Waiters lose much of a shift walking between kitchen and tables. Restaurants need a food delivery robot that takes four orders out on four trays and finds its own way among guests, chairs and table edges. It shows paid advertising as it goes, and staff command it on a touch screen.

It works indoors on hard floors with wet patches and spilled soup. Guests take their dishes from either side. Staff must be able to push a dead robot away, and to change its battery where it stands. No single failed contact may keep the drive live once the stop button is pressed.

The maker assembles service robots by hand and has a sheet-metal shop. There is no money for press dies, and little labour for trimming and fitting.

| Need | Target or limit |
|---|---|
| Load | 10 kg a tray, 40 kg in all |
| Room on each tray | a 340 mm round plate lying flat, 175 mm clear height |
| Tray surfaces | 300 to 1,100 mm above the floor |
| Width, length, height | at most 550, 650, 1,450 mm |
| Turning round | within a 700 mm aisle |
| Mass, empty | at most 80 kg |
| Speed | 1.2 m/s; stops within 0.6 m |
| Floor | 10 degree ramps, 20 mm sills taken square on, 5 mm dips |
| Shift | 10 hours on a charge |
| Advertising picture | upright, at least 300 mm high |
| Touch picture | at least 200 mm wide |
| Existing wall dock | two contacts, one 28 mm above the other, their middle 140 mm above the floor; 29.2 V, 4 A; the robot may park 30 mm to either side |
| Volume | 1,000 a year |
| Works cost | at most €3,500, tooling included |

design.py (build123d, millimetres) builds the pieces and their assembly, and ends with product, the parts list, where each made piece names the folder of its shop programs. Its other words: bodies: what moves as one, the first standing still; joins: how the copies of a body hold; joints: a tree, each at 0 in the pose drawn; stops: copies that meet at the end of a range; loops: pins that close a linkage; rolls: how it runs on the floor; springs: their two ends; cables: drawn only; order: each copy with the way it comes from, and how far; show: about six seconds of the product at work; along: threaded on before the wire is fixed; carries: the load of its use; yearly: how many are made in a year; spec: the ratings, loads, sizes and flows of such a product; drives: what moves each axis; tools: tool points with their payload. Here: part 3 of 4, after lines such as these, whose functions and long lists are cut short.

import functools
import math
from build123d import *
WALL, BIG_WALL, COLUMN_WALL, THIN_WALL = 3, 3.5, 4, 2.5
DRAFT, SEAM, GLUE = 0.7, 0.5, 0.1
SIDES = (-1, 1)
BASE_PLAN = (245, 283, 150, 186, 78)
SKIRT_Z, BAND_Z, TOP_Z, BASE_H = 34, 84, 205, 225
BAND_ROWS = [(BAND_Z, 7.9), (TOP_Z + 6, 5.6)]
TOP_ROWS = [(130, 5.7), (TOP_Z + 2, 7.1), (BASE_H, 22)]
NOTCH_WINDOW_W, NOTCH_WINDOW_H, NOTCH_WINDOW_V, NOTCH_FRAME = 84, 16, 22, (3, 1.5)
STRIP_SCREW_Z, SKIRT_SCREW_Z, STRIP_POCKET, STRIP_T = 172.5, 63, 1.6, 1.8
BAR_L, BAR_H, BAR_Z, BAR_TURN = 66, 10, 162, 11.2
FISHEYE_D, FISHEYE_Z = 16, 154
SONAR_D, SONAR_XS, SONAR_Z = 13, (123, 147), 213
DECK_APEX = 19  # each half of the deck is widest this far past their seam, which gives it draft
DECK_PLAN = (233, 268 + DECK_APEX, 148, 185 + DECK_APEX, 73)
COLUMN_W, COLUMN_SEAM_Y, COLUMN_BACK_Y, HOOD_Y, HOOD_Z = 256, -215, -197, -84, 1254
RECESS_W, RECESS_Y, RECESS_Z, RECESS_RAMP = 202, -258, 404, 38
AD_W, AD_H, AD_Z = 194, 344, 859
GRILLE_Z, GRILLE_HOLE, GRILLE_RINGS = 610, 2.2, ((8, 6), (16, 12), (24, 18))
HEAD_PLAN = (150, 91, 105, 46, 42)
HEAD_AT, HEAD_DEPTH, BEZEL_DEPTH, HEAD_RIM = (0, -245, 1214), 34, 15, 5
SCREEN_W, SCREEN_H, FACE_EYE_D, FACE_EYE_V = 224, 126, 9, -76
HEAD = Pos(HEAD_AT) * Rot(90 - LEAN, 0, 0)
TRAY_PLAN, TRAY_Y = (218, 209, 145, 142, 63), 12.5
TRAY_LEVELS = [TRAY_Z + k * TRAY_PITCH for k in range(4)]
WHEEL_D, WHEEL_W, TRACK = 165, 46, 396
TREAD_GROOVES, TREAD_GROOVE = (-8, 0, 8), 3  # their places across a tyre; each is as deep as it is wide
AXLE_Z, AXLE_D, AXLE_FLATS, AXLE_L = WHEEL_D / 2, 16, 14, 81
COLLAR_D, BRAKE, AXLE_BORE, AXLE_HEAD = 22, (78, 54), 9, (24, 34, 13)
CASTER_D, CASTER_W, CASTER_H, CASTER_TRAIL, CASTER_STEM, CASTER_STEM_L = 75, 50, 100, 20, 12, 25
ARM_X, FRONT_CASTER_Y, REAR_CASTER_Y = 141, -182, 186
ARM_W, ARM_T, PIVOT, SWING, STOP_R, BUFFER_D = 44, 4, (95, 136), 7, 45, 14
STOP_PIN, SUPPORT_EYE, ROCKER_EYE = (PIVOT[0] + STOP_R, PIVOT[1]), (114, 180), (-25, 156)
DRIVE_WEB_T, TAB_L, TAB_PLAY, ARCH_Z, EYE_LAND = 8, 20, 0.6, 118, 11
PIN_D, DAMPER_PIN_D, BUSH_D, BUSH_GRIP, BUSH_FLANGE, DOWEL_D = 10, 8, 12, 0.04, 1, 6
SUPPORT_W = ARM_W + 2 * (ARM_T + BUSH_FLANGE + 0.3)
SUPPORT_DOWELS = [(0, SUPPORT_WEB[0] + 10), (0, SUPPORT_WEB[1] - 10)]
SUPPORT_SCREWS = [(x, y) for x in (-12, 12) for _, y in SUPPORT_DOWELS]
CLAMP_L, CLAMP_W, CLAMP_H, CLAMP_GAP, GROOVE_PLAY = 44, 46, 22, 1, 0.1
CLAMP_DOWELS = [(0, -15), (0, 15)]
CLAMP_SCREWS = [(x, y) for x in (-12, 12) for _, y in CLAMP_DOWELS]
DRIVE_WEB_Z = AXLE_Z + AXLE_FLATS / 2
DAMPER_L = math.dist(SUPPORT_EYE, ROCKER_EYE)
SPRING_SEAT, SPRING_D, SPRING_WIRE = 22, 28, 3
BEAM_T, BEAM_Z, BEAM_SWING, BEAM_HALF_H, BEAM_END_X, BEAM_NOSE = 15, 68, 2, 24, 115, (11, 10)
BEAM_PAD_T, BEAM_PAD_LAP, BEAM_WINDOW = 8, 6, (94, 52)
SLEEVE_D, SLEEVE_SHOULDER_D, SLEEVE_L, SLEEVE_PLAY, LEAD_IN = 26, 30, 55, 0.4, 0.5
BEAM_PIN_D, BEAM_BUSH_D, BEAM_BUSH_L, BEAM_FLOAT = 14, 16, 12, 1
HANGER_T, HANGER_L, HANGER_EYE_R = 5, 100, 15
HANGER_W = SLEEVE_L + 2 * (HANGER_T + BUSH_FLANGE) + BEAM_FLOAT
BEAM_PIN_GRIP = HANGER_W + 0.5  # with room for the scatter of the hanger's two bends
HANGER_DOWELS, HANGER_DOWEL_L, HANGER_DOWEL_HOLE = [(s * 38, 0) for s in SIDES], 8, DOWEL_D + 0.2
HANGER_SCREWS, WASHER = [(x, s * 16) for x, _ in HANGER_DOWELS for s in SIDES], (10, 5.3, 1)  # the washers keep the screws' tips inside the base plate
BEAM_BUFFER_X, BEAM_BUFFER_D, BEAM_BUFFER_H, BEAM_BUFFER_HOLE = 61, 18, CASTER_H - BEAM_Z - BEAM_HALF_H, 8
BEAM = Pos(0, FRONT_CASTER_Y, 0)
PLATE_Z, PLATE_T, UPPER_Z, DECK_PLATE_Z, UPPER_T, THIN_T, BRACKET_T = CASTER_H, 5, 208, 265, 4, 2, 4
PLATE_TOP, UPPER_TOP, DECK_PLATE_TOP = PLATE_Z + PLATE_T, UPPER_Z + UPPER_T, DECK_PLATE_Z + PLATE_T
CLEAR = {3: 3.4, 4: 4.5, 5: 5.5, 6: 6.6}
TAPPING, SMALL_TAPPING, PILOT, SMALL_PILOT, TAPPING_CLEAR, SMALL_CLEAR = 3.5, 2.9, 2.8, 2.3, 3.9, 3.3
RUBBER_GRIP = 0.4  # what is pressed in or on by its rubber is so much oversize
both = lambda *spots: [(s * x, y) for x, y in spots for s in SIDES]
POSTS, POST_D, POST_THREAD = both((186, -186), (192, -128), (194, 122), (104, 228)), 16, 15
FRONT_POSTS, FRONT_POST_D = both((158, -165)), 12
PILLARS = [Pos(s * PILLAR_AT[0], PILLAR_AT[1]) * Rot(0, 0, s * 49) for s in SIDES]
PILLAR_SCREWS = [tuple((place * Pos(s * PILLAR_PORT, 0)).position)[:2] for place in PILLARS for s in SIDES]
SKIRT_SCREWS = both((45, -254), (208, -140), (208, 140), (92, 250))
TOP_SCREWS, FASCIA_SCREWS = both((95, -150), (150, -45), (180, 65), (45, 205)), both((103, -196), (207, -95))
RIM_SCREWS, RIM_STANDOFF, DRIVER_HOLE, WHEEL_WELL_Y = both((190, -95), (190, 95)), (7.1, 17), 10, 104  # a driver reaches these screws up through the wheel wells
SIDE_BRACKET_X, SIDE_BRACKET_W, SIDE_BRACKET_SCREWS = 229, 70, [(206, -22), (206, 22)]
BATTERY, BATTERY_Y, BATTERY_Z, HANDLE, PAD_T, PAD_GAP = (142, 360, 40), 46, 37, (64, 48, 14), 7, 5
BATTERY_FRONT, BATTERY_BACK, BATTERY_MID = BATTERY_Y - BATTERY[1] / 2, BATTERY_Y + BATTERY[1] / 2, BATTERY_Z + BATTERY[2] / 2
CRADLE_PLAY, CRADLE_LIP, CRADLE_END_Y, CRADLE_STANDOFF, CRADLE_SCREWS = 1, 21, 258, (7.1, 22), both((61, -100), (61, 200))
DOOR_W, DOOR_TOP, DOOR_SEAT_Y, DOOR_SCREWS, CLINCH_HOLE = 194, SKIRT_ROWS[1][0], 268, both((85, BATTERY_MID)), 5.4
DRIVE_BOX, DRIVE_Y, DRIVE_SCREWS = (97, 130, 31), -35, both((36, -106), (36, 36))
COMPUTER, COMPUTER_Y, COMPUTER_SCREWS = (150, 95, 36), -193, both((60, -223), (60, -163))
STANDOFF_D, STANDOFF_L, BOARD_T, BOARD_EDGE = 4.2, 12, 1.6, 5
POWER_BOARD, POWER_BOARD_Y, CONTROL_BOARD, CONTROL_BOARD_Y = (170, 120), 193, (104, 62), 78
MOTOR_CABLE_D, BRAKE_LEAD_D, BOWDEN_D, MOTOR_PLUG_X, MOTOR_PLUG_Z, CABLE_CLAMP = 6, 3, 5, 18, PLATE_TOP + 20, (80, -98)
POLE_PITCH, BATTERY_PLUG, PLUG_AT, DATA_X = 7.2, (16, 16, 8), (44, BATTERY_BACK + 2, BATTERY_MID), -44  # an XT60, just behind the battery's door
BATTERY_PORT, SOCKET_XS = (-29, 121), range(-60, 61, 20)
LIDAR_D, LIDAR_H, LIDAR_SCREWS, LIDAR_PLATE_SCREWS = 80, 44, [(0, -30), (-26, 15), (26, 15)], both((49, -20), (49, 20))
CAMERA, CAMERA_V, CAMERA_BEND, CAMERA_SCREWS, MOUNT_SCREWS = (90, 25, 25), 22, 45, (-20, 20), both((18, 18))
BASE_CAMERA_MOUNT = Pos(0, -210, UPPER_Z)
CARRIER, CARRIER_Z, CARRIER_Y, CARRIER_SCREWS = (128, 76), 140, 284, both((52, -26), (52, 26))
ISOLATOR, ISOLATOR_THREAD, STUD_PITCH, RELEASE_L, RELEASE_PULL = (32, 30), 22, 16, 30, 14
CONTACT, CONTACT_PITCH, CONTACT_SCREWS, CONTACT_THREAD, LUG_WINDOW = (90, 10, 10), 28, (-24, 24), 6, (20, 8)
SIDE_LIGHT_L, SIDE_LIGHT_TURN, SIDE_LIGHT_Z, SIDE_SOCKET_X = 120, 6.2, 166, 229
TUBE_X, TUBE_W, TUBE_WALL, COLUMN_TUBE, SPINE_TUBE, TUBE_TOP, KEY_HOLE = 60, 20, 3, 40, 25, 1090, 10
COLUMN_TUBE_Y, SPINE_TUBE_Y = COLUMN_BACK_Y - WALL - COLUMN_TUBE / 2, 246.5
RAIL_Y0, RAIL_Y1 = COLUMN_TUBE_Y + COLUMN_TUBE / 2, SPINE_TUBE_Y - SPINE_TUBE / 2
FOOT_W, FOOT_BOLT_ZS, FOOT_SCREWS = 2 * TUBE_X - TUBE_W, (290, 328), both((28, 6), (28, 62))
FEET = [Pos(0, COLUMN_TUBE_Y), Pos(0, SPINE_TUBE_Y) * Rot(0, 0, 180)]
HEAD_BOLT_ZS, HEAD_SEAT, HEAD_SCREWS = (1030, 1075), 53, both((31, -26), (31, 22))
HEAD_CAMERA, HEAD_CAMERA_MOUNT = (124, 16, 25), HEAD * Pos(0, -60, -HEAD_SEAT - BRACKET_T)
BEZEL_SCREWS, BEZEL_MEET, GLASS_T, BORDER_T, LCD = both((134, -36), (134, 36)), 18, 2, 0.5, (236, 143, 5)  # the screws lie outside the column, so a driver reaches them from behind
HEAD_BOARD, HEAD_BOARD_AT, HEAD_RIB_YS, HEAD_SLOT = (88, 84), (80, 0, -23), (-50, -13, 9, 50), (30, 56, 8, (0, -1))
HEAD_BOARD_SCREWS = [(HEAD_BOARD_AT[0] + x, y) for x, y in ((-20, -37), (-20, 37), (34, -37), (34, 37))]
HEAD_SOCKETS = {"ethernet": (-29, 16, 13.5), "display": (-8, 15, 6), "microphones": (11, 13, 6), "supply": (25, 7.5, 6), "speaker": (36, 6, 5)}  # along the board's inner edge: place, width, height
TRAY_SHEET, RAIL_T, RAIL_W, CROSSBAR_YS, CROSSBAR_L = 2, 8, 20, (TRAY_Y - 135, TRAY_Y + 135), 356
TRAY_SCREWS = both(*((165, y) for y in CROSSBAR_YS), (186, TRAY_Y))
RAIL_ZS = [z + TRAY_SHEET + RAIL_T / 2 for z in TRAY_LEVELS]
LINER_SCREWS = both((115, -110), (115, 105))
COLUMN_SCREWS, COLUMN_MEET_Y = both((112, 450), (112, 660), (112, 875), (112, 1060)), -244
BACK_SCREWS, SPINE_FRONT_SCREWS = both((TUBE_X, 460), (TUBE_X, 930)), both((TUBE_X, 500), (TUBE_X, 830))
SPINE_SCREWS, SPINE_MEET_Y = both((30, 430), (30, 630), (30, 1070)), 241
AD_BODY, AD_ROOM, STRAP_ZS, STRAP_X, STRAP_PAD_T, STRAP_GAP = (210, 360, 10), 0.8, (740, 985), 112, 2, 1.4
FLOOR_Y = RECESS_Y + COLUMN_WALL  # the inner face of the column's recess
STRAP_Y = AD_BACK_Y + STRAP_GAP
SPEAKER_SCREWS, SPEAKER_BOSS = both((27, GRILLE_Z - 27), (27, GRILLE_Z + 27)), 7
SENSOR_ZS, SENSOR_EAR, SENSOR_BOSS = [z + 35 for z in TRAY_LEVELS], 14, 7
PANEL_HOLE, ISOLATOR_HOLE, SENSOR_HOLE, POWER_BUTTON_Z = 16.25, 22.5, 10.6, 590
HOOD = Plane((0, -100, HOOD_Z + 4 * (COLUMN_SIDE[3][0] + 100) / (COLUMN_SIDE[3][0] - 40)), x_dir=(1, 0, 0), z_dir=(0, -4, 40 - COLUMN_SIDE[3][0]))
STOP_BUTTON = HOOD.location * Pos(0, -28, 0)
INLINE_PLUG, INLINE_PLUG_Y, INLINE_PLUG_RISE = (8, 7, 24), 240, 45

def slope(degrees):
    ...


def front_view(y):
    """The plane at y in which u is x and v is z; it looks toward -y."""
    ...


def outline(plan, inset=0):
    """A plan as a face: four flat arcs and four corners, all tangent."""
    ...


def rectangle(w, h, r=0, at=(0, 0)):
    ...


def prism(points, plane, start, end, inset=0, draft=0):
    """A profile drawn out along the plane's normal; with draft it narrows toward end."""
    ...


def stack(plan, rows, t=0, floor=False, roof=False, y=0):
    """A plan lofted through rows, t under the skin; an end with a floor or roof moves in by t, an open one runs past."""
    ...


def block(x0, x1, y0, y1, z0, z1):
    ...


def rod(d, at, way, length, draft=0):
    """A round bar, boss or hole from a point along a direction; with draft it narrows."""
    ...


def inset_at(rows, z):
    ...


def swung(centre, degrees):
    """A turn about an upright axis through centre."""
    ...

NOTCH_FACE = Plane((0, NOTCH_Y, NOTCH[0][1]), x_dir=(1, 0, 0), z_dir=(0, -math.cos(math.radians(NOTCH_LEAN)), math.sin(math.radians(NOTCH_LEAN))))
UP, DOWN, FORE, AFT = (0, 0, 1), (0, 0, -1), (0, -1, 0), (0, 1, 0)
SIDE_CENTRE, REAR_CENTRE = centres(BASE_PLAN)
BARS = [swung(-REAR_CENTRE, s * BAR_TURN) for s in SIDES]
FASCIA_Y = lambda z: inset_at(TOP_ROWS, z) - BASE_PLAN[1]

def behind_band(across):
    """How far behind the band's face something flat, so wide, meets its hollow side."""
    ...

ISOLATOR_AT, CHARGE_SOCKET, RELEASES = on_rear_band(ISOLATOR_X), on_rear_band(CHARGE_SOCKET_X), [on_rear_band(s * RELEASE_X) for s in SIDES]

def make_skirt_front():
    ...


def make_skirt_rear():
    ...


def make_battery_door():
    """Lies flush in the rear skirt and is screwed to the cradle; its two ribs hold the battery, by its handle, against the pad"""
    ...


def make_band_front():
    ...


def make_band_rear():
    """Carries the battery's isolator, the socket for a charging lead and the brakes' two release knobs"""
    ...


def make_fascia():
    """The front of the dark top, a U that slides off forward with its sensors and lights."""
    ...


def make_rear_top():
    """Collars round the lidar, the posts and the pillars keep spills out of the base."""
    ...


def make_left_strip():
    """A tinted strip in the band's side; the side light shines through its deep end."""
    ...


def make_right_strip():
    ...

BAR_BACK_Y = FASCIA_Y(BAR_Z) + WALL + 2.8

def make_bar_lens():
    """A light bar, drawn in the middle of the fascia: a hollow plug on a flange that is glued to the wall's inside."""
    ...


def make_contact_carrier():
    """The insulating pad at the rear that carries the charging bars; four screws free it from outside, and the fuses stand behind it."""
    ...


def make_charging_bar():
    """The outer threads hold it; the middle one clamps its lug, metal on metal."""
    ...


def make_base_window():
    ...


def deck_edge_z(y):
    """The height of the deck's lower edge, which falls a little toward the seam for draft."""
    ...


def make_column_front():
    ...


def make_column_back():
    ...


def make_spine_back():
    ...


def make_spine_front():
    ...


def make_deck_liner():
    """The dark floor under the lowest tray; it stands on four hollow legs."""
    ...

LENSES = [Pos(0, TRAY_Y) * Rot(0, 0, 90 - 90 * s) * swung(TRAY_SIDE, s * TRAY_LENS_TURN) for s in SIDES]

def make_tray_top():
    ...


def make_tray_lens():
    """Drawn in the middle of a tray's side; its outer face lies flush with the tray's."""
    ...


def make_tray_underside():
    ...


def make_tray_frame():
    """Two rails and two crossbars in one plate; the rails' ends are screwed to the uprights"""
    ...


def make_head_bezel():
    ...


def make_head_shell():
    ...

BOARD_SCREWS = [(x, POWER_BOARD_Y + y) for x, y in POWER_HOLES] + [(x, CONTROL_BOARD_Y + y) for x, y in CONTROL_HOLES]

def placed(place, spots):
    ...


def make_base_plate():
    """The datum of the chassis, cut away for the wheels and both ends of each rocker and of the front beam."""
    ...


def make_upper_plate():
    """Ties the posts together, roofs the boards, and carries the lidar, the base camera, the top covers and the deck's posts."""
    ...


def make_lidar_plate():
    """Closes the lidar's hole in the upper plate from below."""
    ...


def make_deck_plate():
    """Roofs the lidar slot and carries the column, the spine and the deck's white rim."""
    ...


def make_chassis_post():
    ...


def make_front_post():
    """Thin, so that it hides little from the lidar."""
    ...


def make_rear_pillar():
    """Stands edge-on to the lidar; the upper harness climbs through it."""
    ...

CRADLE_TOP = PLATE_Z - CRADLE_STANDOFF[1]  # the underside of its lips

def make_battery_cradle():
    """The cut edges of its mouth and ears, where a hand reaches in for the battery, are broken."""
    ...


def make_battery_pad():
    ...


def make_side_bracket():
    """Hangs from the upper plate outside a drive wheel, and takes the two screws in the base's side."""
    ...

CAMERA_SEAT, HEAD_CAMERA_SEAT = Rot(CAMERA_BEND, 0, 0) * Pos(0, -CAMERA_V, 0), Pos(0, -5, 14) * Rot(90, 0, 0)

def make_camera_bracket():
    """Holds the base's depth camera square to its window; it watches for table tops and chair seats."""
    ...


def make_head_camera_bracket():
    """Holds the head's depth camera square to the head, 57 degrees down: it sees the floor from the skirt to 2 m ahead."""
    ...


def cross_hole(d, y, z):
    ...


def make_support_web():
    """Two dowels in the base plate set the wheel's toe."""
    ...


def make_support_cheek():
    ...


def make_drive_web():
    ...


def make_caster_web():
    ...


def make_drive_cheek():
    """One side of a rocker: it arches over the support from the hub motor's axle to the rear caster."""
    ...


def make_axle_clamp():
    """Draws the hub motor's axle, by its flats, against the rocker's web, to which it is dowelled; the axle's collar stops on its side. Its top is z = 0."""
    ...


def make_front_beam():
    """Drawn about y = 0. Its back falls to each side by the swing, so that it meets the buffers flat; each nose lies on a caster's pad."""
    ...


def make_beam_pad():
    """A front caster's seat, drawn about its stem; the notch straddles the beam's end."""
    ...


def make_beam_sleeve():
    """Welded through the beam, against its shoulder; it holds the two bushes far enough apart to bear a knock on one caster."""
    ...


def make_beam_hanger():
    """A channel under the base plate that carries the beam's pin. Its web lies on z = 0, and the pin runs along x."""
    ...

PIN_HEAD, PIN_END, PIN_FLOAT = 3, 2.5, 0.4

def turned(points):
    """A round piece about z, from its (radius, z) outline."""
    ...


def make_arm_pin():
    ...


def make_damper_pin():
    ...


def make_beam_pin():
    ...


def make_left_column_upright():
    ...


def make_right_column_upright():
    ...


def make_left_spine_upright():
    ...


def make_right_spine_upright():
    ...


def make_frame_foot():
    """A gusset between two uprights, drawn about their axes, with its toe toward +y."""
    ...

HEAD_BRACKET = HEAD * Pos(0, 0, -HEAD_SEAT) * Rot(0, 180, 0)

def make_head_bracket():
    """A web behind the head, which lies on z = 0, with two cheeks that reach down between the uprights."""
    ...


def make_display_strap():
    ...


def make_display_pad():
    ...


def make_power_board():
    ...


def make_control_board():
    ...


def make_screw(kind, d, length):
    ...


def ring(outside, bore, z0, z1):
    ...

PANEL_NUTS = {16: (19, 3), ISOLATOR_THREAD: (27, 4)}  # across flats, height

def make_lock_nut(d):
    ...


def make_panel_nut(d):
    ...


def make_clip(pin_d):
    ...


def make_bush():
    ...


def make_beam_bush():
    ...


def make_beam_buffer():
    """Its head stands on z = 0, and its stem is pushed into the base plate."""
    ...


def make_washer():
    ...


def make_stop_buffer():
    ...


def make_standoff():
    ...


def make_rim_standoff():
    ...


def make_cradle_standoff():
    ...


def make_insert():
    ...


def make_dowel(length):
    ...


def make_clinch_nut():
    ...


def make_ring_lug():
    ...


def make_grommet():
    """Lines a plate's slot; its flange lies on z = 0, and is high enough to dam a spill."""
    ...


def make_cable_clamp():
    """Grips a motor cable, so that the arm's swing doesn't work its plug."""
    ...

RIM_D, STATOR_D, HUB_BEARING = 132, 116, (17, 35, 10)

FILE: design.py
@functools.cache
def make_hub_stator():
    """The fixed part of a hub motor: a hollow axle with flats and a collar, the wound stator, the encoder board and the brake's magnet.
    The head on the axle's inner end turns the leads upward, and holds the hand release's lever and switch. z points outward, and x up."""
    (bore, _, wide), seat = HUB_BEARING, ARM_X + CLAMP_W / 2 - TRACK / 2
    with BuildPart() as part:
        add(turned([(0, -AXLE_L), (AXLE_D / 2 - 0.8, -AXLE_L), (AXLE_D / 2, 0.8 - AXLE_L), (AXLE_D / 2, seat), (COLLAR_D / 2, seat), (COLLAR_D / 2, -26), (bore / 2, -26), (bore / 2, wide - 19), (11, wide - 19), (11, -2),
                    (40, -2), (40, -12), (STATOR_D / 2, -12), (STATOR_D / 2, 12), (40, 12), (40, 2), (11, 2), (11, 19 - wide), (bore / 2, 19 - wide), (bore / 2, 19), (0, 19)]))
        add([ring(70, 22, -5, -3.4), ring(*BRAKE, 2, 14.7)])
        with BuildSketch():
            with PolarLocations(STATOR_D / 2 - 5, 27):
                Rectangle(12, 3)
        extrude(amount=13, both=True, mode=Mode.SUBTRACT)
        add([block(s * AXLE_FLATS / 2, s * AXLE_D, -AXLE_D, AXLE_D, -AXLE_L, seat) for s in SIDES], mode=Mode.SUBTRACT)
        high, broad, deep = AXLE_HEAD
        add(prism(rectangle(high, broad, 3), Plane.XY, -AXLE_L - deep, -AXLE_L))
        add([rod(AXLE_BORE, (0, 0, -AXLE_L - 3), UP, AXLE_L - 5), block(-AXLE_BORE / 2 - 1, high, 4 - broad / 2, broad / 2 - 4, 2.5 - AXLE_L - deep, -AXLE_L - 2.5)], mode=Mode.SUBTRACT)
    return part.part


@functools.cache
def make_hub_rotor():
    """The drum with its magnets, and its screwed lid with the brake's lining."""
    r, air, seat, half = RIM_D / 2, STATOR_D / 2 + 0.7, HUB_BEARING[1] / 2, WHEEL_W / 2
    with BuildPart() as part:
        add(turned([(9, -half), (24, -half), (28, 2 - half), (r, 2 - half), (r, half - 2), (30, half - 2), (25, half), (0, half), (0, 20), (14, 20), (14, 19), (seat, 19), (seat, 9), (22, 9), (26, 17),
                    (air + 3, 17), (air + 3, 12), (air, 12), (air, -12), (air + 3, -12), (air + 3, -17), (26, -17), (22, -9), (seat, -9), (seat, -19), (14, -19), (14, -20), (9, -20)]))
        add(ring(*BRAKE, 15, 17))
        with BuildSketch(Plane.XY.offset(half - 2)):
            with PolarLocations(r - 8, 6):
                Circle(3.5)
        extrude(amount=1.6)
    return part.part


@functools.cache
def make_hub_bearing():
    bore, outside, wide = HUB_BEARING
    return ring(outside, bore + 0.04, -wide / 2, wide / 2)


@functools.cache
def make_tyre():
    """Its grooves take up the water from under the tread."""
    with BuildPart() as part:
        add(ring(WHEEL_D, RIM_D, -WHEEL_W / 2, WHEEL_W / 2))
        fillet([e for e in part.edges().filter_by(GeomType.CIRCLE) if e.radius > RIM_D / 2 + 1], 9)
        add([ring(WHEEL_D + 2, WHEEL_D - 2 * TREAD_GROOVE, z - TREAD_GROOVE / 2, z + TREAD_GROOVE / 2) for z in TREAD_GROOVES], mode=Mode.SUBTRACT)
    return part.part


@functools.cache
def make_caster_stem():
    """The origin of a caster's parts is on the floor under its swivel."""
    tip = CASTER_H + CASTER_STEM_L
    return turned([(0, 62), (8, 62), (8, 66), (6, 66), (6, 89), (22, 89), (22, 96), (19, CASTER_H), (CASTER_STEM / 2, CASTER_H), (CASTER_STEM / 2, tip - 1), (5, tip), (0, tip)])


@functools.cache
def make_caster_fork():
    r = CASTER_D / 2
    with BuildPart() as part:
        add(prism([(-15, 82, 0), (-15, 52, 8), (CASTER_TRAIL - 10, r - 14, 10), (CASTER_TRAIL + 22, r - 8, 12), (CASTER_TRAIL + 30, r + 26, 20), (20, 82, 0)], Plane.YZ, -9.5, 9.5))
        add(turned([(0, 78), (19, 78), (23, 82), (23, 88.95), (0, 88.95)]))
        add([rod(12.1, (0, 0, 66), UP, 30), rod(16.1, (0, 0, 61.95), UP, 4.1), cross_hole(10.1, CASTER_TRAIL, r)], mode=Mode.SUBTRACT)
    return part.part


@functools.cache
def make_caster_wheels():
    """Twin wheels on one axle, about z."""
    r, half = CASTER_D / 2, CASTER_W / 2
    side = [(5, 9.7), (12, 9.7), (12, 10.5), (r - 2, 10.5), (r, 12.5), (r, half - 3), (r - 3, half), (r - 8, half), (r - 9, half - 1), (10, half - 1), (9, half), (0, half)]
    return turned([(x, -z) for x, z in side[::-1]] + side)


def damper_eye(z, fork_w):
    return rod(16, (0.3 - fork_w / 2 + ARM_T, 0, z), (1, 0, 0), fork_w - 2 * ARM_T - 0.6)


@functools.cache
def make_damper_body():
    with BuildPart() as part:
        add([damper_eye(0, SUPPORT_W), turned([(0, 5), (6, 5), (6, 13), (9, 16), (9, SPRING_SEAT - 4), (15, SPRING_SEAT - 4), (15, SPRING_SEAT), (9, SPRING_SEAT), (9, 88), (4.03, 88), (4.03, 26), (0, 26)])])
        add(cross_hole(PIN_D + 0.02, 0, 0), mode=Mode.SUBTRACT)
    return part.part


@functools.cache
def make_damper_rod():
    seat = DAMPER_L - SPRING_SEAT
    with BuildPart() as part:
        add([damper_eye(DAMPER_L, ARM_W), turned([(0, 52), (4, 52), (4, seat - 4), (9, seat - 4), (9, seat), (15, seat), (15, seat + 4), (6, seat + 7), (6, DAMPER_L - 5), (0, DAMPER_L - 5)])])
        add(cross_hole(DAMPER_PIN_D + 0.02, 0, DAMPER_L), mode=Mode.SUBTRACT)
    return part.part


@functools.cache
def make_damper_spring():
    return ring(SPRING_D, SPRING_D - 2 * SPRING_WIRE, 0, DAMPER_L - 2 * SPRING_SEAT)


def case(size, r=3):
    """A box with round upright edges, standing on z = 0."""
    return prism(rectangle(size[0], size[1], r), Plane.XY, 0, size[2])


def plug_pins(play):
    x, y, z = PLUG_AT
    return [rod(4.4 + play, (x + s * POLE_PITCH / 2, y, z), FORE, 8) for s in SIDES]


@functools.cache
def make_battery():
    (x, y, z), (wide, reach, high) = PLUG_AT, HANDLE
    with BuildPart() as part:
        add(prism(rectangle(*BATTERY[:2], 5, (0, BATTERY_Y)), Plane.XY, BATTERY_Z, BATTERY_Z + BATTERY[2]))
        fillet(part.faces().filter_by(Axis.Z).edges(), 3)
        with BuildSketch(Plane.XY.offset(BATTERY_MID)):
            with Locations((0, BATTERY_BACK)):
                RectangleRounded(wide, 2 * reach, 10)
                RectangleRounded(wide - 14, 2 * (reach - 12), 5, mode=Mode.SUBTRACT)
        extrude(amount=high / 2, both=True)
        add([block(u - w, u + w, y - 4, y, z - 6, z + 6) for u, w in ((x, 10), (DATA_X, 5))])  # sockets for the power and for the BMS's CAN
        add(plug_pins(0), mode=Mode.SUBTRACT)
    return part.part


@functools.cache
def make_battery_plug():
    x, y, z = PLUG_AT
    with BuildPart() as part:
        add([prism(rectangle(BATTERY_PLUG[0], BATTERY_PLUG[2], 2, (x, z)), front_view(y), 0, -BATTERY_PLUG[1]), *plug_pins(0.04)])
    return part.part


def finned(size):
    """A finned aluminium case."""
    with BuildPart() as part:
        add(case(size))
        with BuildSketch(Plane.XY.offset(size[2])):
            with GridLocations(8, 1, int(size[0] // 8) - 1, 1):
                Rectangle(5, size[1] - 30)
        extrude(amount=-7, mode=Mode.SUBTRACT)
    return part.part


@functools.cache
def make_servo_drive():
    with BuildPart() as part:
        add([finned(DRIVE_BOX), case((DRIVE_BOX[0], DRIVE_BOX[1] + 24, THIN_T))])
        add([rod(CLEAR[4], (x, y - DRIVE_Y, 0), UP, THIN_T) for x, y in DRIVE_SCREWS], mode=Mode.SUBTRACT)
        add([block(-28, 28, -72, -60, 14, 26), block(-24, 24, 60, 72, 14, 26)])  # plugs for the motors, and for supply and CAN
    return part.part


@functools.cache
def make_navigation_computer():
    """Screwed from below, so that it slides out forward once the fascia and the front band are off."""
    with BuildPart() as part:
        add(finned(COMPUTER))
        add([rod(4, (x, y - COMPUTER_Y, 0), UP, 8) for x, y in COMPUTER_SCREWS], mode=Mode.SUBTRACT)
        add([block(x - 7, x + 7, 35, 45, COMPUTER[2], COMPUTER[2] + 3) for x in SOCKET_XS])  # sockets
    return part.part


@functools.cache
def make_lidar():
    r = LIDAR_D / 2
    with BuildPart() as part:
        add(turned([(0, -3), (11.3, -3), (11.8, -2.5), (11.8, 0), (r, 0), (r, 14), (r - 4, 18), (r - 8, 18), (r - 10, LIDAR_H - 7), (r - 7, LIDAR_H - 7), (r - 7, LIDAR_H - 2), (r - 9, LIDAR_H), (0, LIDAR_H)]))
        add([rod(4, (x, y, 0), UP, 8) for x, y in LIDAR_SCREWS], mode=Mode.SUBTRACT)
    return part.part


def depth_camera(size, r):
    """Its back is z = 0."""
    with BuildPart() as part:
        add(case(size, r))
        add([rod(9, (x, 0, size[2] - 1), UP, 1) for x in (-28, 0, 28)] + [rod(3, (x, 0, 0), UP, 6) for x in CAMERA_SCREWS], mode=Mode.SUBTRACT)
    return part.part


@functools.cache
def make_depth_camera():
    return depth_camera(CAMERA, 11)


@functools.cache
def make_head_camera():
    return depth_camera(HEAD_CAMERA, 3)


@functools.cache
def make_fisheye_camera():
    r = FISHEYE_D / 2 - GLUE
    return turned([(0, -19), (r - 0.5, -19), (r, -18.5), (r, 0.2), (r + 1, 0.2), (r + 1, 1.6), (r - 2, 1.6), (r - 2, 1), (r - 4, 2.4), (0, 3.2)])


SONAR_BEVEL = math.degrees(math.atan2(TOP_ROWS[2][1] - TOP_ROWS[1][1], TOP_ROWS[2][0] - TOP_ROWS[1][0]))


@functools.cache
def make_sonar():
    """A transducer sunk in a rubber sleeve, whose mouth follows the fascia's bevel."""
    r = (SONAR_D + RUBBER_GRIP) / 2
    with BuildPart() as part:
        add(turned([(0, -22), (r - 0.7, -22), (r, -21), (r, 8), (5.2, 8), (5.2, -5.5), (0, -5.5)]))
        split(bisect_by=Plane.XY.rotated((-SONAR_BEVEL, 0, 0)), keep=Keep.BOTTOM)
    return part.part


def led_strip(length):
    with BuildPart() as part:
        add(case((8, length, 0.8), 1))
        with BuildSketch(Plane.XY.offset(0.8)):
            with GridLocations(1, 16, 1, int(length // 16)):
                Rectangle(3, 3)
        extrude(amount=1)
    return part.part


@functools.cache
def make_tray_light():
    return led_strip(176)


@functools.cache
def make_bar_light():
    return led_strip(60)


@functools.cache
def make_side_light():
    """A flexible strip, stuck to the back of a side strip; its lead is drawn out through the band's window and plugged in first."""
    with BuildPart() as part:
        add(stack(BASE_PLAN, BAND_ROWS, STRIP_POCKET))
        add(stack(BASE_PLAN, BAND_ROWS, STRIP_POCKET + 1.8), mode=Mode.SUBTRACT)
        add(block(200, 260, -SIDE_LIGHT_L / 2, SIDE_LIGHT_L / 2, SIDE_LIGHT_Z - 4, SIDE_LIGHT_Z + 4), mode=Mode.INTERSECT)
        add(block(SIDE_SOCKET_X, SIDE_SOCKET_X + 7, -4, 4, SIDE_LIGHT_Z - 3, SIDE_LIGHT_Z + 3))
    return part.part


@functools.cache
def make_advertising_screen():
    """Its face is z = 0."""
    with BuildPart() as part:
        add([prism(rectangle(AD_W, AD_H, 0.4), Plane.XY, -COLUMN_WALL, 0), prism(rectangle(*AD_BODY[:2], 2), Plane.XY, -COLUMN_WALL - AD_BODY[2], -COLUMN_WALL)])
        add(block(-15, 15, 30, 42, -COLUMN_WALL - AD_BODY[2] - 8, -COLUMN_WALL - 1))  # socket
    return part.part


@functools.cache
def make_head_glass():
    """The touch display's cover glass is the head's whole face; the bezel's ledge bears it all round."""
    with BuildPart() as part:
        with BuildSketch():
            add(outline(HEAD_PLAN, HEAD_RIM + 0.3))
        extrude(amount=GLASS_T - BORDER_T, dir=DOWN)
    return part.part


@functools.cache
def make_head_mask():
    """The display's black frame between the cover glass and the panel, with the eye of its light sensor."""
    with BuildPart() as part:
        with BuildSketch(Plane.XY.offset(-GLASS_T)):
            add(outline(HEAD_PLAN, HEAD_RIM + 0.3))
            Rectangle(SCREEN_W, SCREEN_H, mode=Mode.SUBTRACT)
        extrude(amount=BORDER_T)
        add(rod(FACE_EYE_D, (0, FACE_EYE_V, 0), DOWN, GLASS_T - BORDER_T / 2), mode=Mode.SUBTRACT)
    return part.part


@functools.cache
def make_head_screen():
    with BuildPart() as part:
        add([prism(rectangle(SCREEN_W, SCREEN_H), Plane.XY, -GLASS_T, BORDER_T - GLASS_T), prism(rectangle(*LCD[:2], 1), Plane.XY, -GLASS_T - LCD[2], -GLASS_T)])
    return part.part


@functools.cache
def make_head_computer():
    """Its sockets face the slot in the shell, and are plugged from the front before the bezel goes on."""
    edge = -HEAD_BOARD[0] / 2
    with BuildPart() as part:
        add([case((*HEAD_BOARD, BOARD_T)), block(-10, 26, -18, 18, BOARD_T, 9)])
        add([block(edge, edge + 16, v - w / 2, v + w / 2, BOARD_T, BOARD_T + h) for v, w, h in HEAD_SOCKETS.values()])
        add([rod(3.2, (x - HEAD_BOARD_AT[0], y, 0), UP, BOARD_T) for x, y in HEAD_BOARD_SCREWS], mode=Mode.SUBTRACT)
    return part.part


@functools.cache
def make_inline_plug():
    """Where a light's short lead meets the harness; its back is x = 0."""
    w, d, l = INLINE_PLUG
    with BuildPart() as part:
        add([block(0, d, -w / 2, w / 2, -l / 2, l / 2), block(d, d + 1.5, -2, 2, -5, 5)])
    return part.part


@functools.cache
def make_speaker():
    """Its gasket's face is z = 0, and the magnet lies toward +z."""
    with BuildPart() as part:
        add(prism(rectangle(66, 66, 6), Plane.XY, SPEAKER_BOSS, SPEAKER_BOSS + 3))
        add(turned([(0, 6), (9, 6), (27, 2), (27, 0), (30, 0), (30, SPEAKER_BOSS + 3), (16, 20), (20, 20), (20, 28), (0, 28)]))
        add([rod(3.2, (x, z - GRILLE_Z, 0), UP, 12) for x, z in SPEAKER_SCREWS], mode=Mode.SUBTRACT)
    return part.part


@functools.cache
def make_tray_sensor():
    with BuildPart() as part:
        add([prism(rectangle(2 * SENSOR_EAR + 10, 14, 3), Plane.XY, -3, 0), rod(10, (0, 0, 0), UP, SENSOR_BOSS + WALL), block(-5, 5, -4, 4, -7, -3)])
        add([rod(3.2, (s * SENSOR_EAR, 0, 0), DOWN, 3) for s in SIDES], mode=Mode.SUBTRACT)
    return part.part


@functools.cache
def make_stop_button():
    return turned([(0, -30), (7.5, -30), (7.5, -14), (8, -14), (8, 0), (11, 0), (11, 4), (7, 4), (7, 11), (16, 11), (16, 17), (12, 21), (0, 22)])


@functools.cache
def make_push_button():
    return turned([(0, -20), (7.5, -20), (7.5, -12), (8, -12), (8, 0), (9.5, 0), (9.5, 1), (8.5, 2), (6.5, 2), (6.5, 1.4), (0, 1.4)])


@functools.cache
def make_isolator():
    """Goes in from behind the band, whose face is z = 0; a quarter turn of its key parts the battery from everything."""
    across, deep = ISOLATOR
    with BuildPart() as part:
        add([rod(across, (0, 0, -deep), UP, deep - behind_band(across)), rod(ISOLATOR_THREAD, (0, 0, -deep), UP, deep + 7), prism(rectangle(5, 18, 2), Plane.XY, 7, 20)])
        add([rod(5, (0, s * STUD_PITCH / 2, -deep), DOWN, 8) for s in SIDES])
    return part.part


@functools.cache
def make_charge_socket():
    with BuildPart() as part:
        add(turned([(0, -15), (6, -15), (6, -12), (8, -12), (8, 0), (9.5, 0), (9.5, 1.5), (8, 1.5), (8, 7), (6.5, 7), (6.5, -4), (0, -4)]))
        add([rod(2.4, (0, s * 3, -4), UP, 8) for s in SIDES])
    return part.part


@functools.cache
def make_release_sleeve():
    """The fixed part of a pull knob; the Bowden cable's sheath stops in its nose."""
    return turned([(0, -RELEASE_L), (4, -RELEASE_L), (4, -26), (7, -26), (7, -12), (8, -12), (8, 0), (10, 0), (10, 3), (3.03, 3), (3.03, -2), (5.03, -2), (5.03, -6 - RELEASE_PULL), (0, -6 - RELEASE_PULL)])


@functools.cache
def make_release_knob():
    """Pulled out and turned, it stays out and holds one brake open."""
    return turned([(0, -6 - RELEASE_PULL), (5, -6 - RELEASE_PULL), (5, -2 - RELEASE_PULL), (3, -2 - RELEASE_PULL), (3, 4), (5, 4), (5, 13), (14, 14), (15, 16), (15, 19), (12, 21), (0, 22)])


@functools.cache
def make_microphone_array():
    return case((116, 16, 4), 2)


@functools.cache
def make_antenna():
    return case((14, 70, 0.8), 1)


# ---------------------------------------------------------------- where the copies stand
def facing(point, way, across=None):
    """A place whose z points along way: a screw's head lies that way."""
    return Plane(point, x_dir=across, z_dir=way).location


def on_level(spots, z, way=UP):
    return [facing((x, y, z), way) for x, y in spots]


def on_wall(spots, y, way):
    return [facing((x, y, z), way) for x, z in spots]


def sonar_place(x):
    radius = BASE_PLAN[1] - REAR_CENTRE.Y - inset_at(TOP_ROWS[1:], SONAR_Z)
    turn = math.degrees(math.atan(math.tan(math.asin(x / radius)) / slope(SONAR_BEVEL)))
    return facing((x, -REAR_CENTRE.Y - math.sqrt(radius**2 - x**2), SONAR_Z), FORE, (1, 0, 0)) * Rot(0, 0, -turn)


X = (1, 0, 0)
ARMS = [Pos(s * ARM_X, 0, 0) for s in SIDES]
WHEELS = [facing((s * TRACK / 2, 0, AXLE_Z), (s, 0, 0), UP) for s in SIDES]
CASTERS = [Pos(s * ARM_X, y, 0) for y in (FRONT_CASTER_Y, REAR_CASTER_Y) for s in SIDES]
DAMPER_WAY = (Vector(0, *ROCKER_EYE) - Vector(0, *SUPPORT_EYE)).normalized()
DAMPERS = [facing((s * ARM_X, *SUPPORT_EYE), DAMPER_WAY, X) for s in SIDES]
ARM_PINS = [facing((s * (ARM_X - SUPPORT_W / 2), *at), (s, 0, 0), DOWN) for s in SIDES for at in (PIVOT, STOP_PIN, SUPPORT_EYE)]
DAMPER_PINS = [facing((s * (ARM_X - ARM_W / 2), *ROCKER_EYE), (s, 0, 0), DOWN) for s in SIDES]
BEAM_PIN = BEAM * facing((0, -HANGER_W / 2, BEAM_Z), AFT, UP)
TRAYS = [Pos(0, 0, z) for z in TRAY_LEVELS]
MOUNTS = [BASE_CAMERA_MOUNT, HEAD_CAMERA_MOUNT]
BASE_EYE, HEAD_EYE = BASE_CAMERA_MOUNT * CAMERA_SEAT, HEAD_CAMERA_MOUNT * HEAD_CAMERA_SEAT
CONTACT_SPOTS = [(x, CARRIER_Z + s * CONTACT_PITCH / 2) for s in SIDES for x in CONTACT_SCREWS]
BOARD_Z = PLATE_Z + STANDOFF_L
POWER_BUTTON = facing((0, DECK_PLAN[1] - DECK_APEX, POWER_BUTTON_Z), AFT)
SENSOR_Y = COLUMN_BACK_Y - WALL - SENSOR_BOSS
UPRIGHT_BOLTS = [(s, y, z) for y, zs in ((COLUMN_TUBE_Y, FOOT_BOLT_ZS + HEAD_BOLT_ZS), (SPINE_TUBE_Y, FOOT_BOLT_ZS)) for z in zs for s in SIDES]

PLACES = {
    "Hub bearing": [wheel * Pos(0, 0, s * 14) for wheel in WHEELS for s in SIDES],
    "Caster wheels": [caster * Pos(0, CASTER_TRAIL, CASTER_D / 2) * Rot(0, 90, 0) for caster in CASTERS],
    "Caster nut": [caster * Pos(0, 0, CASTER_H + t) for caster, t in zip(CASTERS, (BEAM_PAD_T, BEAM_PAD_T, PLATE_T, PLATE_T))],
    "Beam pad": [caster * Rot(0, 0, 90 - 90 * s) for caster, s in zip(CASTERS, SIDES)],
    "Beam bush": [BEAM * facing((0, s * SLEEVE_L / 2, BEAM_Z), (0, s, 0)) for s in SIDES],
    "Beam buffer": on_level(both((BEAM_BUFFER_X, FRONT_CASTER_Y)), PLATE_Z, DOWN),
    "Hanger dowel": on_level(placed(BEAM, HANGER_DOWELS), PLATE_Z - HANGER_DOWEL_L / 2),
    "Hanger washer": on_level(placed(BEAM, HANGER_SCREWS), PLATE_Z - HANGER_T, DOWN),
    "Drive cheek": [arm * Pos(s * (ARM_W - ARM_T) / 2, 0, 0) for arm in ARMS for s in SIDES],
    "Support cheek": [arm * Pos(s * (SUPPORT_W - ARM_T) / 2, 0, 0) for arm in ARMS for s in SIDES],
    "Support dowel": [arm * Pos(x, y, PLATE_Z) for arm in ARMS for x, y in SUPPORT_DOWELS],
    "Clamp dowel": [arm * facing((x, y, DRIVE_WEB_Z + DRIVE_WEB_T), DOWN) for arm in ARMS for x, y in CLAMP_DOWELS],
    "Axle clamp": [arm * Pos(0, 0, DRIVE_WEB_Z - CLAMP_GAP) for arm in ARMS],
    "Bush": [arm * facing((s * ARM_W / 2, *PIVOT), (s, 0, 0)) for arm in ARMS for s in SIDES],
    "Stop buffer": [arm * facing((0, *STOP_PIN), X) for arm in ARMS],
    "Arm clip": [pin * Pos(0, 0, SUPPORT_W + PIN_FLOAT + 0.05) for pin in ARM_PINS],
    "Damper clip": [pin * Pos(0, 0, ARM_W + PIN_FLOAT + 0.05) for pin in DAMPER_PINS],
    "Damper spring": [damper * Pos(0, 0, SPRING_SEAT) for damper in DAMPERS],
    "Chassis post": on_level(POSTS, PLATE_TOP),
    "Front post": on_level(FRONT_POSTS, UPPER_TOP),
    "Rear pillar": [Pos(0, 0, UPPER_TOP) * pillar for pillar in PILLARS],
    "Side bracket": [Rot(0, 0, 90 - 90 * s) for s in SIDES],
    "Standoff": on_level(BOARD_SCREWS, PLATE_Z),
    "Cradle standoff": on_level(CRADLE_SCREWS, CRADLE_TOP),
    "Clinch nut": on_wall(DOOR_SCREWS, DOOR_SEAT_Y - THIN_T, FORE),
    "Insert": on_wall([(x, CARRIER_Z + z) for x, z in CARRIER_SCREWS], CARRIER_Y - WALL, AFT),
    "Rim standoff": on_level(RIM_SCREWS, DECK_PLATE_TOP, DOWN),
    "Sonar": [sonar_place(s * x) for s in SIDES for x in SONAR_XS],
    "Bar light": [bar * facing((0, BAR_BACK_Y + 0.8, BAR_Z), FORE, UP) for bar in BARS],
    "Side light": [Rot(0, 0, 90 - 90 * s) * swung(SIDE_CENTRE, s * SIDE_LIGHT_TURN) for s in SIDES],
    "Charging bar": [Pos(0, CARRIER_Y, CARRIER_Z + s * CONTACT_PITCH / 2) for s in SIDES],
    "Ring lug": [facing((0, CARRIER_Y, CARRIER_Z + s * CONTACT_PITCH / 2), FORE, (-s, 0, 0)) for s in SIDES],
    "Grommet": [pillar * facing((0, 0, z), way, X) for z, way in ((UPPER_Z, DOWN), (DECK_PLATE_TOP, UP)) for pillar in PILLARS] + [Pos(*BATTERY_PORT, PLATE_TOP)],
    "Cable clamp": on_level(both(CABLE_CLAMP), PLATE_TOP),
    "Tray frame": [tray * Pos(0, 0, TRAY_SHEET) for tray in TRAYS],
    "Tray lens": [tray * lens for tray in TRAYS for lens in LENSES],
    "Tray light": [tray * lens * Pos(TRAY_PLAN[0] - 15, 0, TRAY_SHEET) for tray in TRAYS for lens in LENSES],
    "Tray plug": [Pos(s * (TUBE_X + TUBE_W / 2), INLINE_PLUG_Y, z + INLINE_PLUG_RISE) * Rot(0, 0, 90 - 90 * s) for z in RAIL_ZS for s in SIDES],
    "Tray sensor": [facing((0, SENSOR_Y, z), AFT, X) for z in SENSOR_ZS],
    "Display strap": [facing((0, STRAP_Y, z), AFT, X) for z in STRAP_ZS],
    "Display pad": [facing((0, STRAP_Y, z), FORE, X) for z in STRAP_ZS],
    "Upright nut": [facing((s * (FOOT_W / 2 - BRACKET_T), y, z), (-s, 0, 0)) for s, y, z in UPRIGHT_BOLTS],
    "Antenna": [facing((s * 25, FLOOR_Y, 500), AFT, X) for s in SIDES],
    "Button nut": [STOP_BUTTON * facing((0, 0, -COLUMN_WALL), DOWN), POWER_BUTTON * facing((0, 0, -BIG_WALL - 0.03), DOWN),
                   *(place * facing((0, 0, -behind_band(PANEL_NUTS[16][0])), DOWN, AFT) for place in (CHARGE_SOCKET, *RELEASES))],
}

# Each screw: standard, diameter, length, places. Metric screws without a lock nut carry a locking patch
SCREWS = {
    "Support screw": ("ISO4762", 5, 10, [arm * p for arm in ARMS for p in on_level(SUPPORT_SCREWS, PLATE_TOP + PLATE_T)]),
    "Hanger screw": ("ISO4762", 5, 10, [washer * Pos(0, 0, WASHER[2]) for washer in PLACES["Hanger washer"]]),
    "Clamp screw": ("ISO4762", 5, 30, [arm * p for arm in ARMS for p in on_level(CLAMP_SCREWS, DRIVE_WEB_Z - CLAMP_GAP - CLAMP_H, DOWN)]),
    "Post screw": ("ISO4762", 6, 16, on_level(POSTS, PLATE_Z, DOWN) + on_level(POSTS, UPPER_TOP)),
    "Deck screw": ("ISO4762", 6, 16, on_level(FRONT_POSTS + PILLAR_SCREWS, UPPER_Z, DOWN) + on_level(FRONT_POSTS + PILLAR_SCREWS, DECK_PLATE_TOP)),
    "Cradle screw": ("ISO7380", 4, 12, on_level(CRADLE_SCREWS, PLATE_TOP)),
    "Door screw": ("ISO7380", 4, 8, on_wall(DOOR_SCREWS, DOOR_SEAT_Y + WALL, AFT)),
    "Computer screw": ("ISO4762", 4, 12, on_level(COMPUTER_SCREWS, PLATE_Z, DOWN)),
    "Drive screw": ("ISO4762", 4, 6, on_level(DRIVE_SCREWS, PLATE_TOP + THIN_T)),
    "Board screw": ("ISO4762", 3, 6, [p * Pos(0, 0, STANDOFF_L + BOARD_T) for p in PLACES["Standoff"]]),
    "Bracket screw": ("ISO4762", 4, 8, on_level(both(*SIDE_BRACKET_SCREWS), UPPER_TOP)),
    "Lidar screw": ("ISO7380", 4, 8, on_level(LIDAR_SCREWS, UPPER_Z - THIN_T, DOWN)),
    "Lidar plate screw": ("ISO4762", 4, 6, on_level(LIDAR_PLATE_SCREWS, UPPER_Z - THIN_T, DOWN)),
    "Mount screw": ("ISO7380", 4, 6, [mount * p for mount in MOUNTS for p in on_level(MOUNT_SCREWS, -THIN_T, DOWN)]),
    "Camera screw": ("ISO7045", 3, 6, [camera * facing((x, 0, -THIN_T), DOWN) for camera in (BASE_EYE, HEAD_EYE) for x in CAMERA_SCREWS]),
    "Skirt screw": ("ISO4762", 4, 25, on_level(SKIRT_SCREWS, BAND_Z - WALL, DOWN)),
    "Side screw": ("ISO7380", 4, 8, [facing((s * (SIDE_BRACKET_X + 3.25), 0, SKIRT_SCREW_Z), (s, 0, 0)) for s in SIDES]),
    "Strip screw": ("ISO7380", 4, 6, [facing((s * (SIDE_BRACKET_X + STRIP_T), 0, STRIP_SCREW_Z), (s, 0, 0)) for s in SIDES]),
    "Top screw": ("ISO4762", 4, 8, on_level(TOP_SCREWS, UPPER_TOP + WALL)),
    "Fascia screw": ("TAPPING", TAPPING, 13, on_level(FASCIA_SCREWS, UPPER_Z, DOWN)),

    "Rim screw": ("ISO7380", 4, 12, on_level(RIM_SCREWS, deck_edge_z(RIM_SCREWS[0][1]), DOWN)),
    "Contact screw": ("ISO7045", 3, 8, on_wall(CONTACT_SPOTS, CARRIER_Y - WALL, FORE)),
    "Lug screw": ("ISO7045", 3, 6, [lug * Pos(0, 0, 0.8) for lug in PLACES["Ring lug"]]),
    "Carrier screw": ("ISO7380", 4, 8, [insert * Pos(0, 0, WALL) for insert in PLACES["Insert"]]),
    "Foot screw": ("ISO4762", 5, 10, [foot * p for foot in FEET for p in on_level(FOOT_SCREWS, DECK_PLATE_TOP + ARM_T)]),
    "Upright bolt": ("ISO4762", 5, 16, [facing((s * (FOOT_W / 2 + TUBE_WALL), y, z), (s, 0, 0)) for s, y, z in UPRIGHT_BOLTS]),
    "Liner screw": ("ISO4762", 4, 8, on_level(LINER_SCREWS, DECK_PLATE_TOP + WALL)),
    "Rail screw": ("ISO4762", 5, 16, [facing((s * TUBE_X, y + way * TUBE_WALL, z), (0, way, 0)) for y, way in ((RAIL_Y0, -1), (RAIL_Y1, 1)) for z in RAIL_ZS for s in SIDES]),
    "Tray screw": ("TAPPING", SMALL_TAPPING, 9.5, [p for z in TRAY_LEVELS for p in on_level(TRAY_SCREWS, z, DOWN)]),
    "Column back screw": ("TAPPING", TAPPING, 9.5, on_wall(BACK_SCREWS, COLUMN_BACK_Y, AFT)),
    "Spine front screw": ("TAPPING", TAPPING, 9.5, on_wall(SPINE_FRONT_SCREWS, RAIL_Y1 + TUBE_WALL, AFT)),
    "Cover screw": ("TAPPING", TAPPING, 13, on_wall(COLUMN_SCREWS, COLUMN_MEET_Y + WALL, AFT) + on_wall(SPINE_SCREWS, SPINE_MEET_Y + BIG_WALL, AFT)),
    "Strap screw": ("TAPPING", TAPPING, 13, on_wall(both(*((STRAP_X, z) for z in STRAP_ZS)), STRAP_Y + THIN_T, AFT)),
    "Speaker screw": ("TAPPING", SMALL_TAPPING, 9.5, on_wall(SPEAKER_SCREWS, FLOOR_Y + SPEAKER_BOSS + 3, AFT)),
    "Sensor screw": ("TAPPING", SMALL_TAPPING, 9.5, on_wall(both(*((SENSOR_EAR, z) for z in SENSOR_ZS)), SENSOR_Y - 3, FORE)),
    "Head screw": ("ISO4762", 4, 8, [HEAD * p for p in on_level(HEAD_SCREWS, THIN_WALL - HEAD_SEAT)]),
    "Head board screw": ("TAPPING", SMALL_TAPPING, 9.5, [HEAD * p for p in on_level(HEAD_BOARD_SCREWS, HEAD_BOARD_AT[2] + BOARD_T)]),
    "Bezel screw": ("TAPPING", TAPPING, 13, [HEAD * p for p in on_level(BEZEL_SCREWS, -BEZEL_MEET - THIN_WALL, DOWN)]),
}


def screws(name):
    *size, places = SCREWS[name]
    return [place * make_screw(*size) for place in places]


if __name__ == "__main__":
    assembly = Compound(children=[
        make_base_plate(),  # Base plate-1
        make_upper_plate(),  # Upper plate-1
        make_deck_plate(),  # Deck plate-1
        *[p * make_chassis_post() for p in PLACES["Chassis post"]],  # Chassis post
        *[p * make_front_post() for p in PLACES["Front post"]],  # Front post
        *[p * make_rear_pillar() for p in PLACES["Rear pillar"]],  # Rear pillar
        *[p * make_grommet() for p in PLACES["Grommet"]],  # Grommet
        *[p * make_cable_clamp() for p in PLACES["Cable clamp"]],  # Cable clamp
        *[p * make_side_bracket() for p in PLACES["Side bracket"]],  # Side bracket
        *[p * make_support_web() for p in ARMS],  # Support web
        *[p * make_support_cheek() for p in PLACES["Support cheek"]],  # Support cheek
        *[p * make_dowel(10) for p in PLACES["Support dowel"]],  # Support dowel
        *[p * make_drive_web() for p in ARMS],  # Drive web
        *[p * make_drive_cheek() for p in PLACES["Drive cheek"]],  # Drive cheek
        *[p * make_caster_web() for p in ARMS],  # Caster web
        *[p * make_dowel(20) for p in PLACES["Clamp dowel"]],  # Clamp dowel
        *[p * make_axle_clamp() for p in PLACES["Axle clamp"]],  # Axle clamp
        *[p * make_bush() for p in PLACES["Bush"]],  # Bush
        *[p * make_stop_buffer() for p in PLACES["Stop buffer"]],  # Stop buffer
        *[p * make_arm_pin() for p in ARM_PINS],  # Arm pin
        *[p * make_clip(PIN_D) for p in PLACES["Arm clip"]],  # Arm clip
        *[p * make_damper_pin() for p in DAMPER_PINS],  # Damper pin
        *[p * make_clip(DAMPER_PIN_D) for p in PLACES["Damper clip"]],  # Damper clip
        *[p * make_damper_body() for p in DAMPERS],  # Damper body
        *[p * make_damper_rod() for p in DAMPERS],  # Damper rod
        *[p * make_damper_spring() for p in PLACES["Damper spring"]],  # Damper spring
        BEAM * facing((0, 0, PLATE_Z), DOWN, AFT) * make_beam_hanger(),  # Beam hanger-1
        *[p * make_dowel(HANGER_DOWEL_L) for p in PLACES["Hanger dowel"]],  # Hanger dowel
        *[p * make_washer() for p in PLACES["Hanger washer"]],  # Hanger washer
        BEAM * make_front_beam(),  # Front beam-1
        *[p * make_beam_pad() for p in PLACES["Beam pad"]],  # Beam pad
        BEAM * facing((0, -SLEEVE_L / 2, BEAM_Z), AFT, UP) * make_beam_sleeve(),  # Beam sleeve-1
        *[p * make_beam_bush() for p in PLACES["Beam bush"]],  # Beam bush
        *[p * make_beam_buffer() for p in PLACES["Beam buffer"]],  # Beam buffer
        BEAM_PIN * make_beam_pin(),  # Beam pin-1
        BEAM_PIN * Pos(0, 0, BEAM_PIN_GRIP + PIN_FLOAT + 0.05) * make_clip(BEAM_PIN_D),  # Beam clip-1
        *[p * make_hub_stator() for p in WHEELS],  # Hub stator
        *[p * make_hub_rotor() for p in WHEELS],  # Hub rotor
        *[p * make_hub_bearing() for p in PLACES["Hub bearing"]],  # Hub bearing
        *[p * make_tyre() for p in WHEELS],  # Tyre
        *[p * make_caster_stem() for p in CASTERS],  # Caster stem
        *[p * make_caster_fork() for p in CASTERS],  # Caster fork
        *[p * make_caster_wheels() for p in PLACES["Caster wheels"]],  # Caster wheels
        *[p * make_lock_nut(CASTER_STEM) for p in PLACES["Caster nut"]],  # Caster nut
        make_battery_cradle(),  # Battery cradle-1
        *[p * make_cradle_standoff() for p in PLACES["Cradle standoff"]],  # Cradle standoff
        make_battery(),  # Battery-1
        make_battery_plug(),  # Battery plug-1
        facing((0, BATTERY_FRONT - PAD_GAP, BATTERY_MID), AFT, X) * make_battery_pad(),  # Battery pad-1
        make_battery_door(),  # Battery door-1
        *[p * make_standoff() for p in PLACES["Standoff"]],  # Standoff
        *[p * make_clinch_nut() for p in PLACES["Clinch nut"]],  # Clinch nut
        *[p * make_rim_standoff() for p in PLACES["Rim standoff"]],  # Rim standoff
        Pos(0, DRIVE_Y, PLATE_TOP) * make_servo_drive(),  # Servo drive-1
        Pos(0, CONTROL_BOARD_Y, BOARD_Z) * make_control_board(),  # Control board-1
        Pos(0, POWER_BOARD_Y, BOARD_Z) * make_power_board(),  # Power board-1
        Pos(0, COMPUTER_Y, PLATE_TOP) * make_navigation_computer(),  # Navigation computer-1
        Pos(0, 0, UPPER_Z - THIN_T) * make_lidar_plate(),  # Lidar plate-1
        Pos(0, 0, UPPER_Z) * make_lidar(),  # Lidar-1
        BASE_CAMERA_MOUNT * make_camera_bracket(),  # Camera bracket-1
        BASE_EYE * make_depth_camera(),  # Depth camera-1
        HEAD_CAMERA_MOUNT * make_head_camera_bracket(),  # Head camera bracket-1
        HEAD_EYE * make_head_camera(),  # Head camera-1
        make_skirt_front(),  # Skirt front-1
        make_skirt_rear(),  # Skirt rear-1
        make_band_front(),  # Band front-1
        make_band_rear(),  # Band rear-1
        make_fascia(),  # Fascia-1
        make_rear_top(),  # Rear top-1
        make_left_strip(),  # Left strip-1
        make_right_strip(),  # Right strip-1
        *[p * make_side_light() for p in PLACES["Side light"]],  # Side light
        *[p * make_bar_lens() for p in BARS],  # Bar lens
        *[p * make_bar_light() for p in PLACES["Bar light"]],  # Bar light
        *[p * make_sonar() for p in PLACES["Sonar"]],  # Sonar
        facing((0, FASCIA_Y(FISHEYE_Z), FISHEYE_Z), FORE) * make_fisheye_camera(),  # Fisheye camera-1
        NOTCH_FACE.location * Pos(0, NOTCH_WINDOW_V, -WALL - GLUE - THIN_T) * make_base_window(),  # Base window-1
        make_contact_carrier(),  # Contact carrier-1
        *[p * make_charging_bar() for p in PLACES["Charging bar"]],  # Charging bar
        *[p * make_ring_lug() for p in PLACES["Ring lug"]],  # Ring lug
        *[p * make_insert() for p in PLACES["Insert"]],  # Insert
        ISOLATOR_AT * make_isolator(),  # Isolator-1
        ISOLATOR_AT * make_panel_nut(ISOLATOR_THREAD),  # Isolator nut-1
        CHARGE_SOCKET * make_charge_socket(),  # Charge socket-1
        *[p * make_release_sleeve() for p in RELEASES],  # Release sleeve
        *[p * make_release_knob() for p in RELEASES],  # Release knob
        *[p * make_frame_foot() for p in FEET],  # Frame foot
        Pos(TUBE_X, COLUMN_TUBE_Y) * make_left_column_upright(),  # Left column upright-1
        Pos(-TUBE_X, COLUMN_TUBE_Y) * make_right_column_upright(),  # Right column upright-1
        Pos(TUBE_X, SPINE_TUBE_Y) * make_left_spine_upright(),  # Left spine upright-1
        Pos(-TUBE_X, SPINE_TUBE_Y) * make_right_spine_upright(),  # Right spine upright-1
        HEAD_BRACKET * make_head_bracket(),  # Head bracket-1
        *[p * make_lock_nut(5) for p in PLACES["Upright nut"]],  # Upright nut
        make_deck_liner(),  # Deck liner-1
        make_column_front(),  # Column front-1
        make_column_back(),  # Column back-1
        make_spine_front(),  # Spine front-1
        make_spine_back(),  # Spine back-1
        *[p * make_tray_top() for p in TRAYS],  # Tray top
        *[p * make_tray_underside() for p in TRAYS],  # Tray underside
        *[p * make_tray_frame() for p in PLACES["Tray frame"]],  # Tray frame
        *[p * make_tray_lens() for p in PLACES["Tray lens"]],  # Tray lens
        *[p * make_tray_light() for p in PLACES["Tray light"]],  # Tray light
        *[p * make_inline_plug() for p in PLACES["Tray plug"]],  # Tray plug
        *[p * make_tray_sensor() for p in PLACES["Tray sensor"]],  # Tray sensor
        facing((0, RECESS_Y, AD_Z), FORE, X) * make_advertising_screen(),  # Advertising screen-1
        *[p * make_display_strap() for p in PLACES["Display strap"]],  # Display strap
        *[p * make_display_pad() for p in PLACES["Display pad"]],  # Display pad
        facing((0, FLOOR_Y, GRILLE_Z), AFT, X) * make_speaker(),  # Speaker-1
        *[p * make_antenna() for p in PLACES["Antenna"]],  # Antenna
        HOOD.location * Pos(0, 0, -COLUMN_WALL - 4) * make_microphone_array(),  # Microphone array-1
        STOP_BUTTON * make_stop_button(),  # Stop button-1
        POWER_BUTTON * make_push_button(),  # Power button-1
        *[p * make_panel_nut(16) for p in PLACES["Button nut"]],  # Button nut
        HEAD * make_head_shell(),  # Head shell-1
        HEAD * make_head_bezel(),  # Head bezel-1
        HEAD * make_head_glass(),  # Head glass-1
        HEAD * make_head_mask(),  # Head mask-1
        HEAD * make_head_screen(),  # Head screen-1
        HEAD * Pos(HEAD_BOARD_AT) * make_head_computer(),  # Head computer-1
        *screws("Support screw"),  # Support screw
        *screws("Hanger screw"),  # Hanger screw
        *screws("Clamp screw"),  # Clamp screw
        *screws("Post screw"),  # Post screw
        *screws("Deck screw"),  # Deck screw
        *screws("Cradle screw"),  # Cradle screw
        *screws("Door screw"),  # Door screw
        *screws("Computer screw"),  # Computer screw
        *screws("Drive screw"),  # Drive screw
        *screws("Board screw"),  # Board screw
        *screws("Bracket screw"),  # Bracket screw
        *screws("Lidar screw"),  # Lidar screw
        *screws("Lidar plate screw"),  # Lidar plate screw
        *screws("Mount screw"),  # Mount screw
        *screws("Camera screw"),  # Camera screw
        *screws("Skirt screw"),  # Skirt screw
        *screws("Side screw"),  # Side screw
        *screws("Strip screw"),  # Strip screw
        *screws("Top screw"),  # Top screw
        *screws("Fascia screw"),  # Fascia screw
        *screws("Rim screw"),  # Rim screw
        *screws("Contact screw"),  # Contact screw
        *screws("Lug screw"),  # Lug screw
        *screws("Carrier screw"),  # Carrier screw
        *screws("Foot screw"),  # Foot screw
        *screws("Upright bolt"),  # Upright bolt
        *screws("Liner screw"),  # Liner screw
        *screws("Rail screw"),  # Rail screw
        *screws("Tray screw"),  # Tray screw
        *screws("Column back screw"),  # Column back screw
        *screws("Spine front screw"),  # Spine front screw
        *screws("Cover screw"),  # Cover screw
        *screws("Strap screw"),  # Strap screw
        *screws("Speaker screw"),  # Speaker screw
        *screws("Sensor screw"),  # Sensor screw
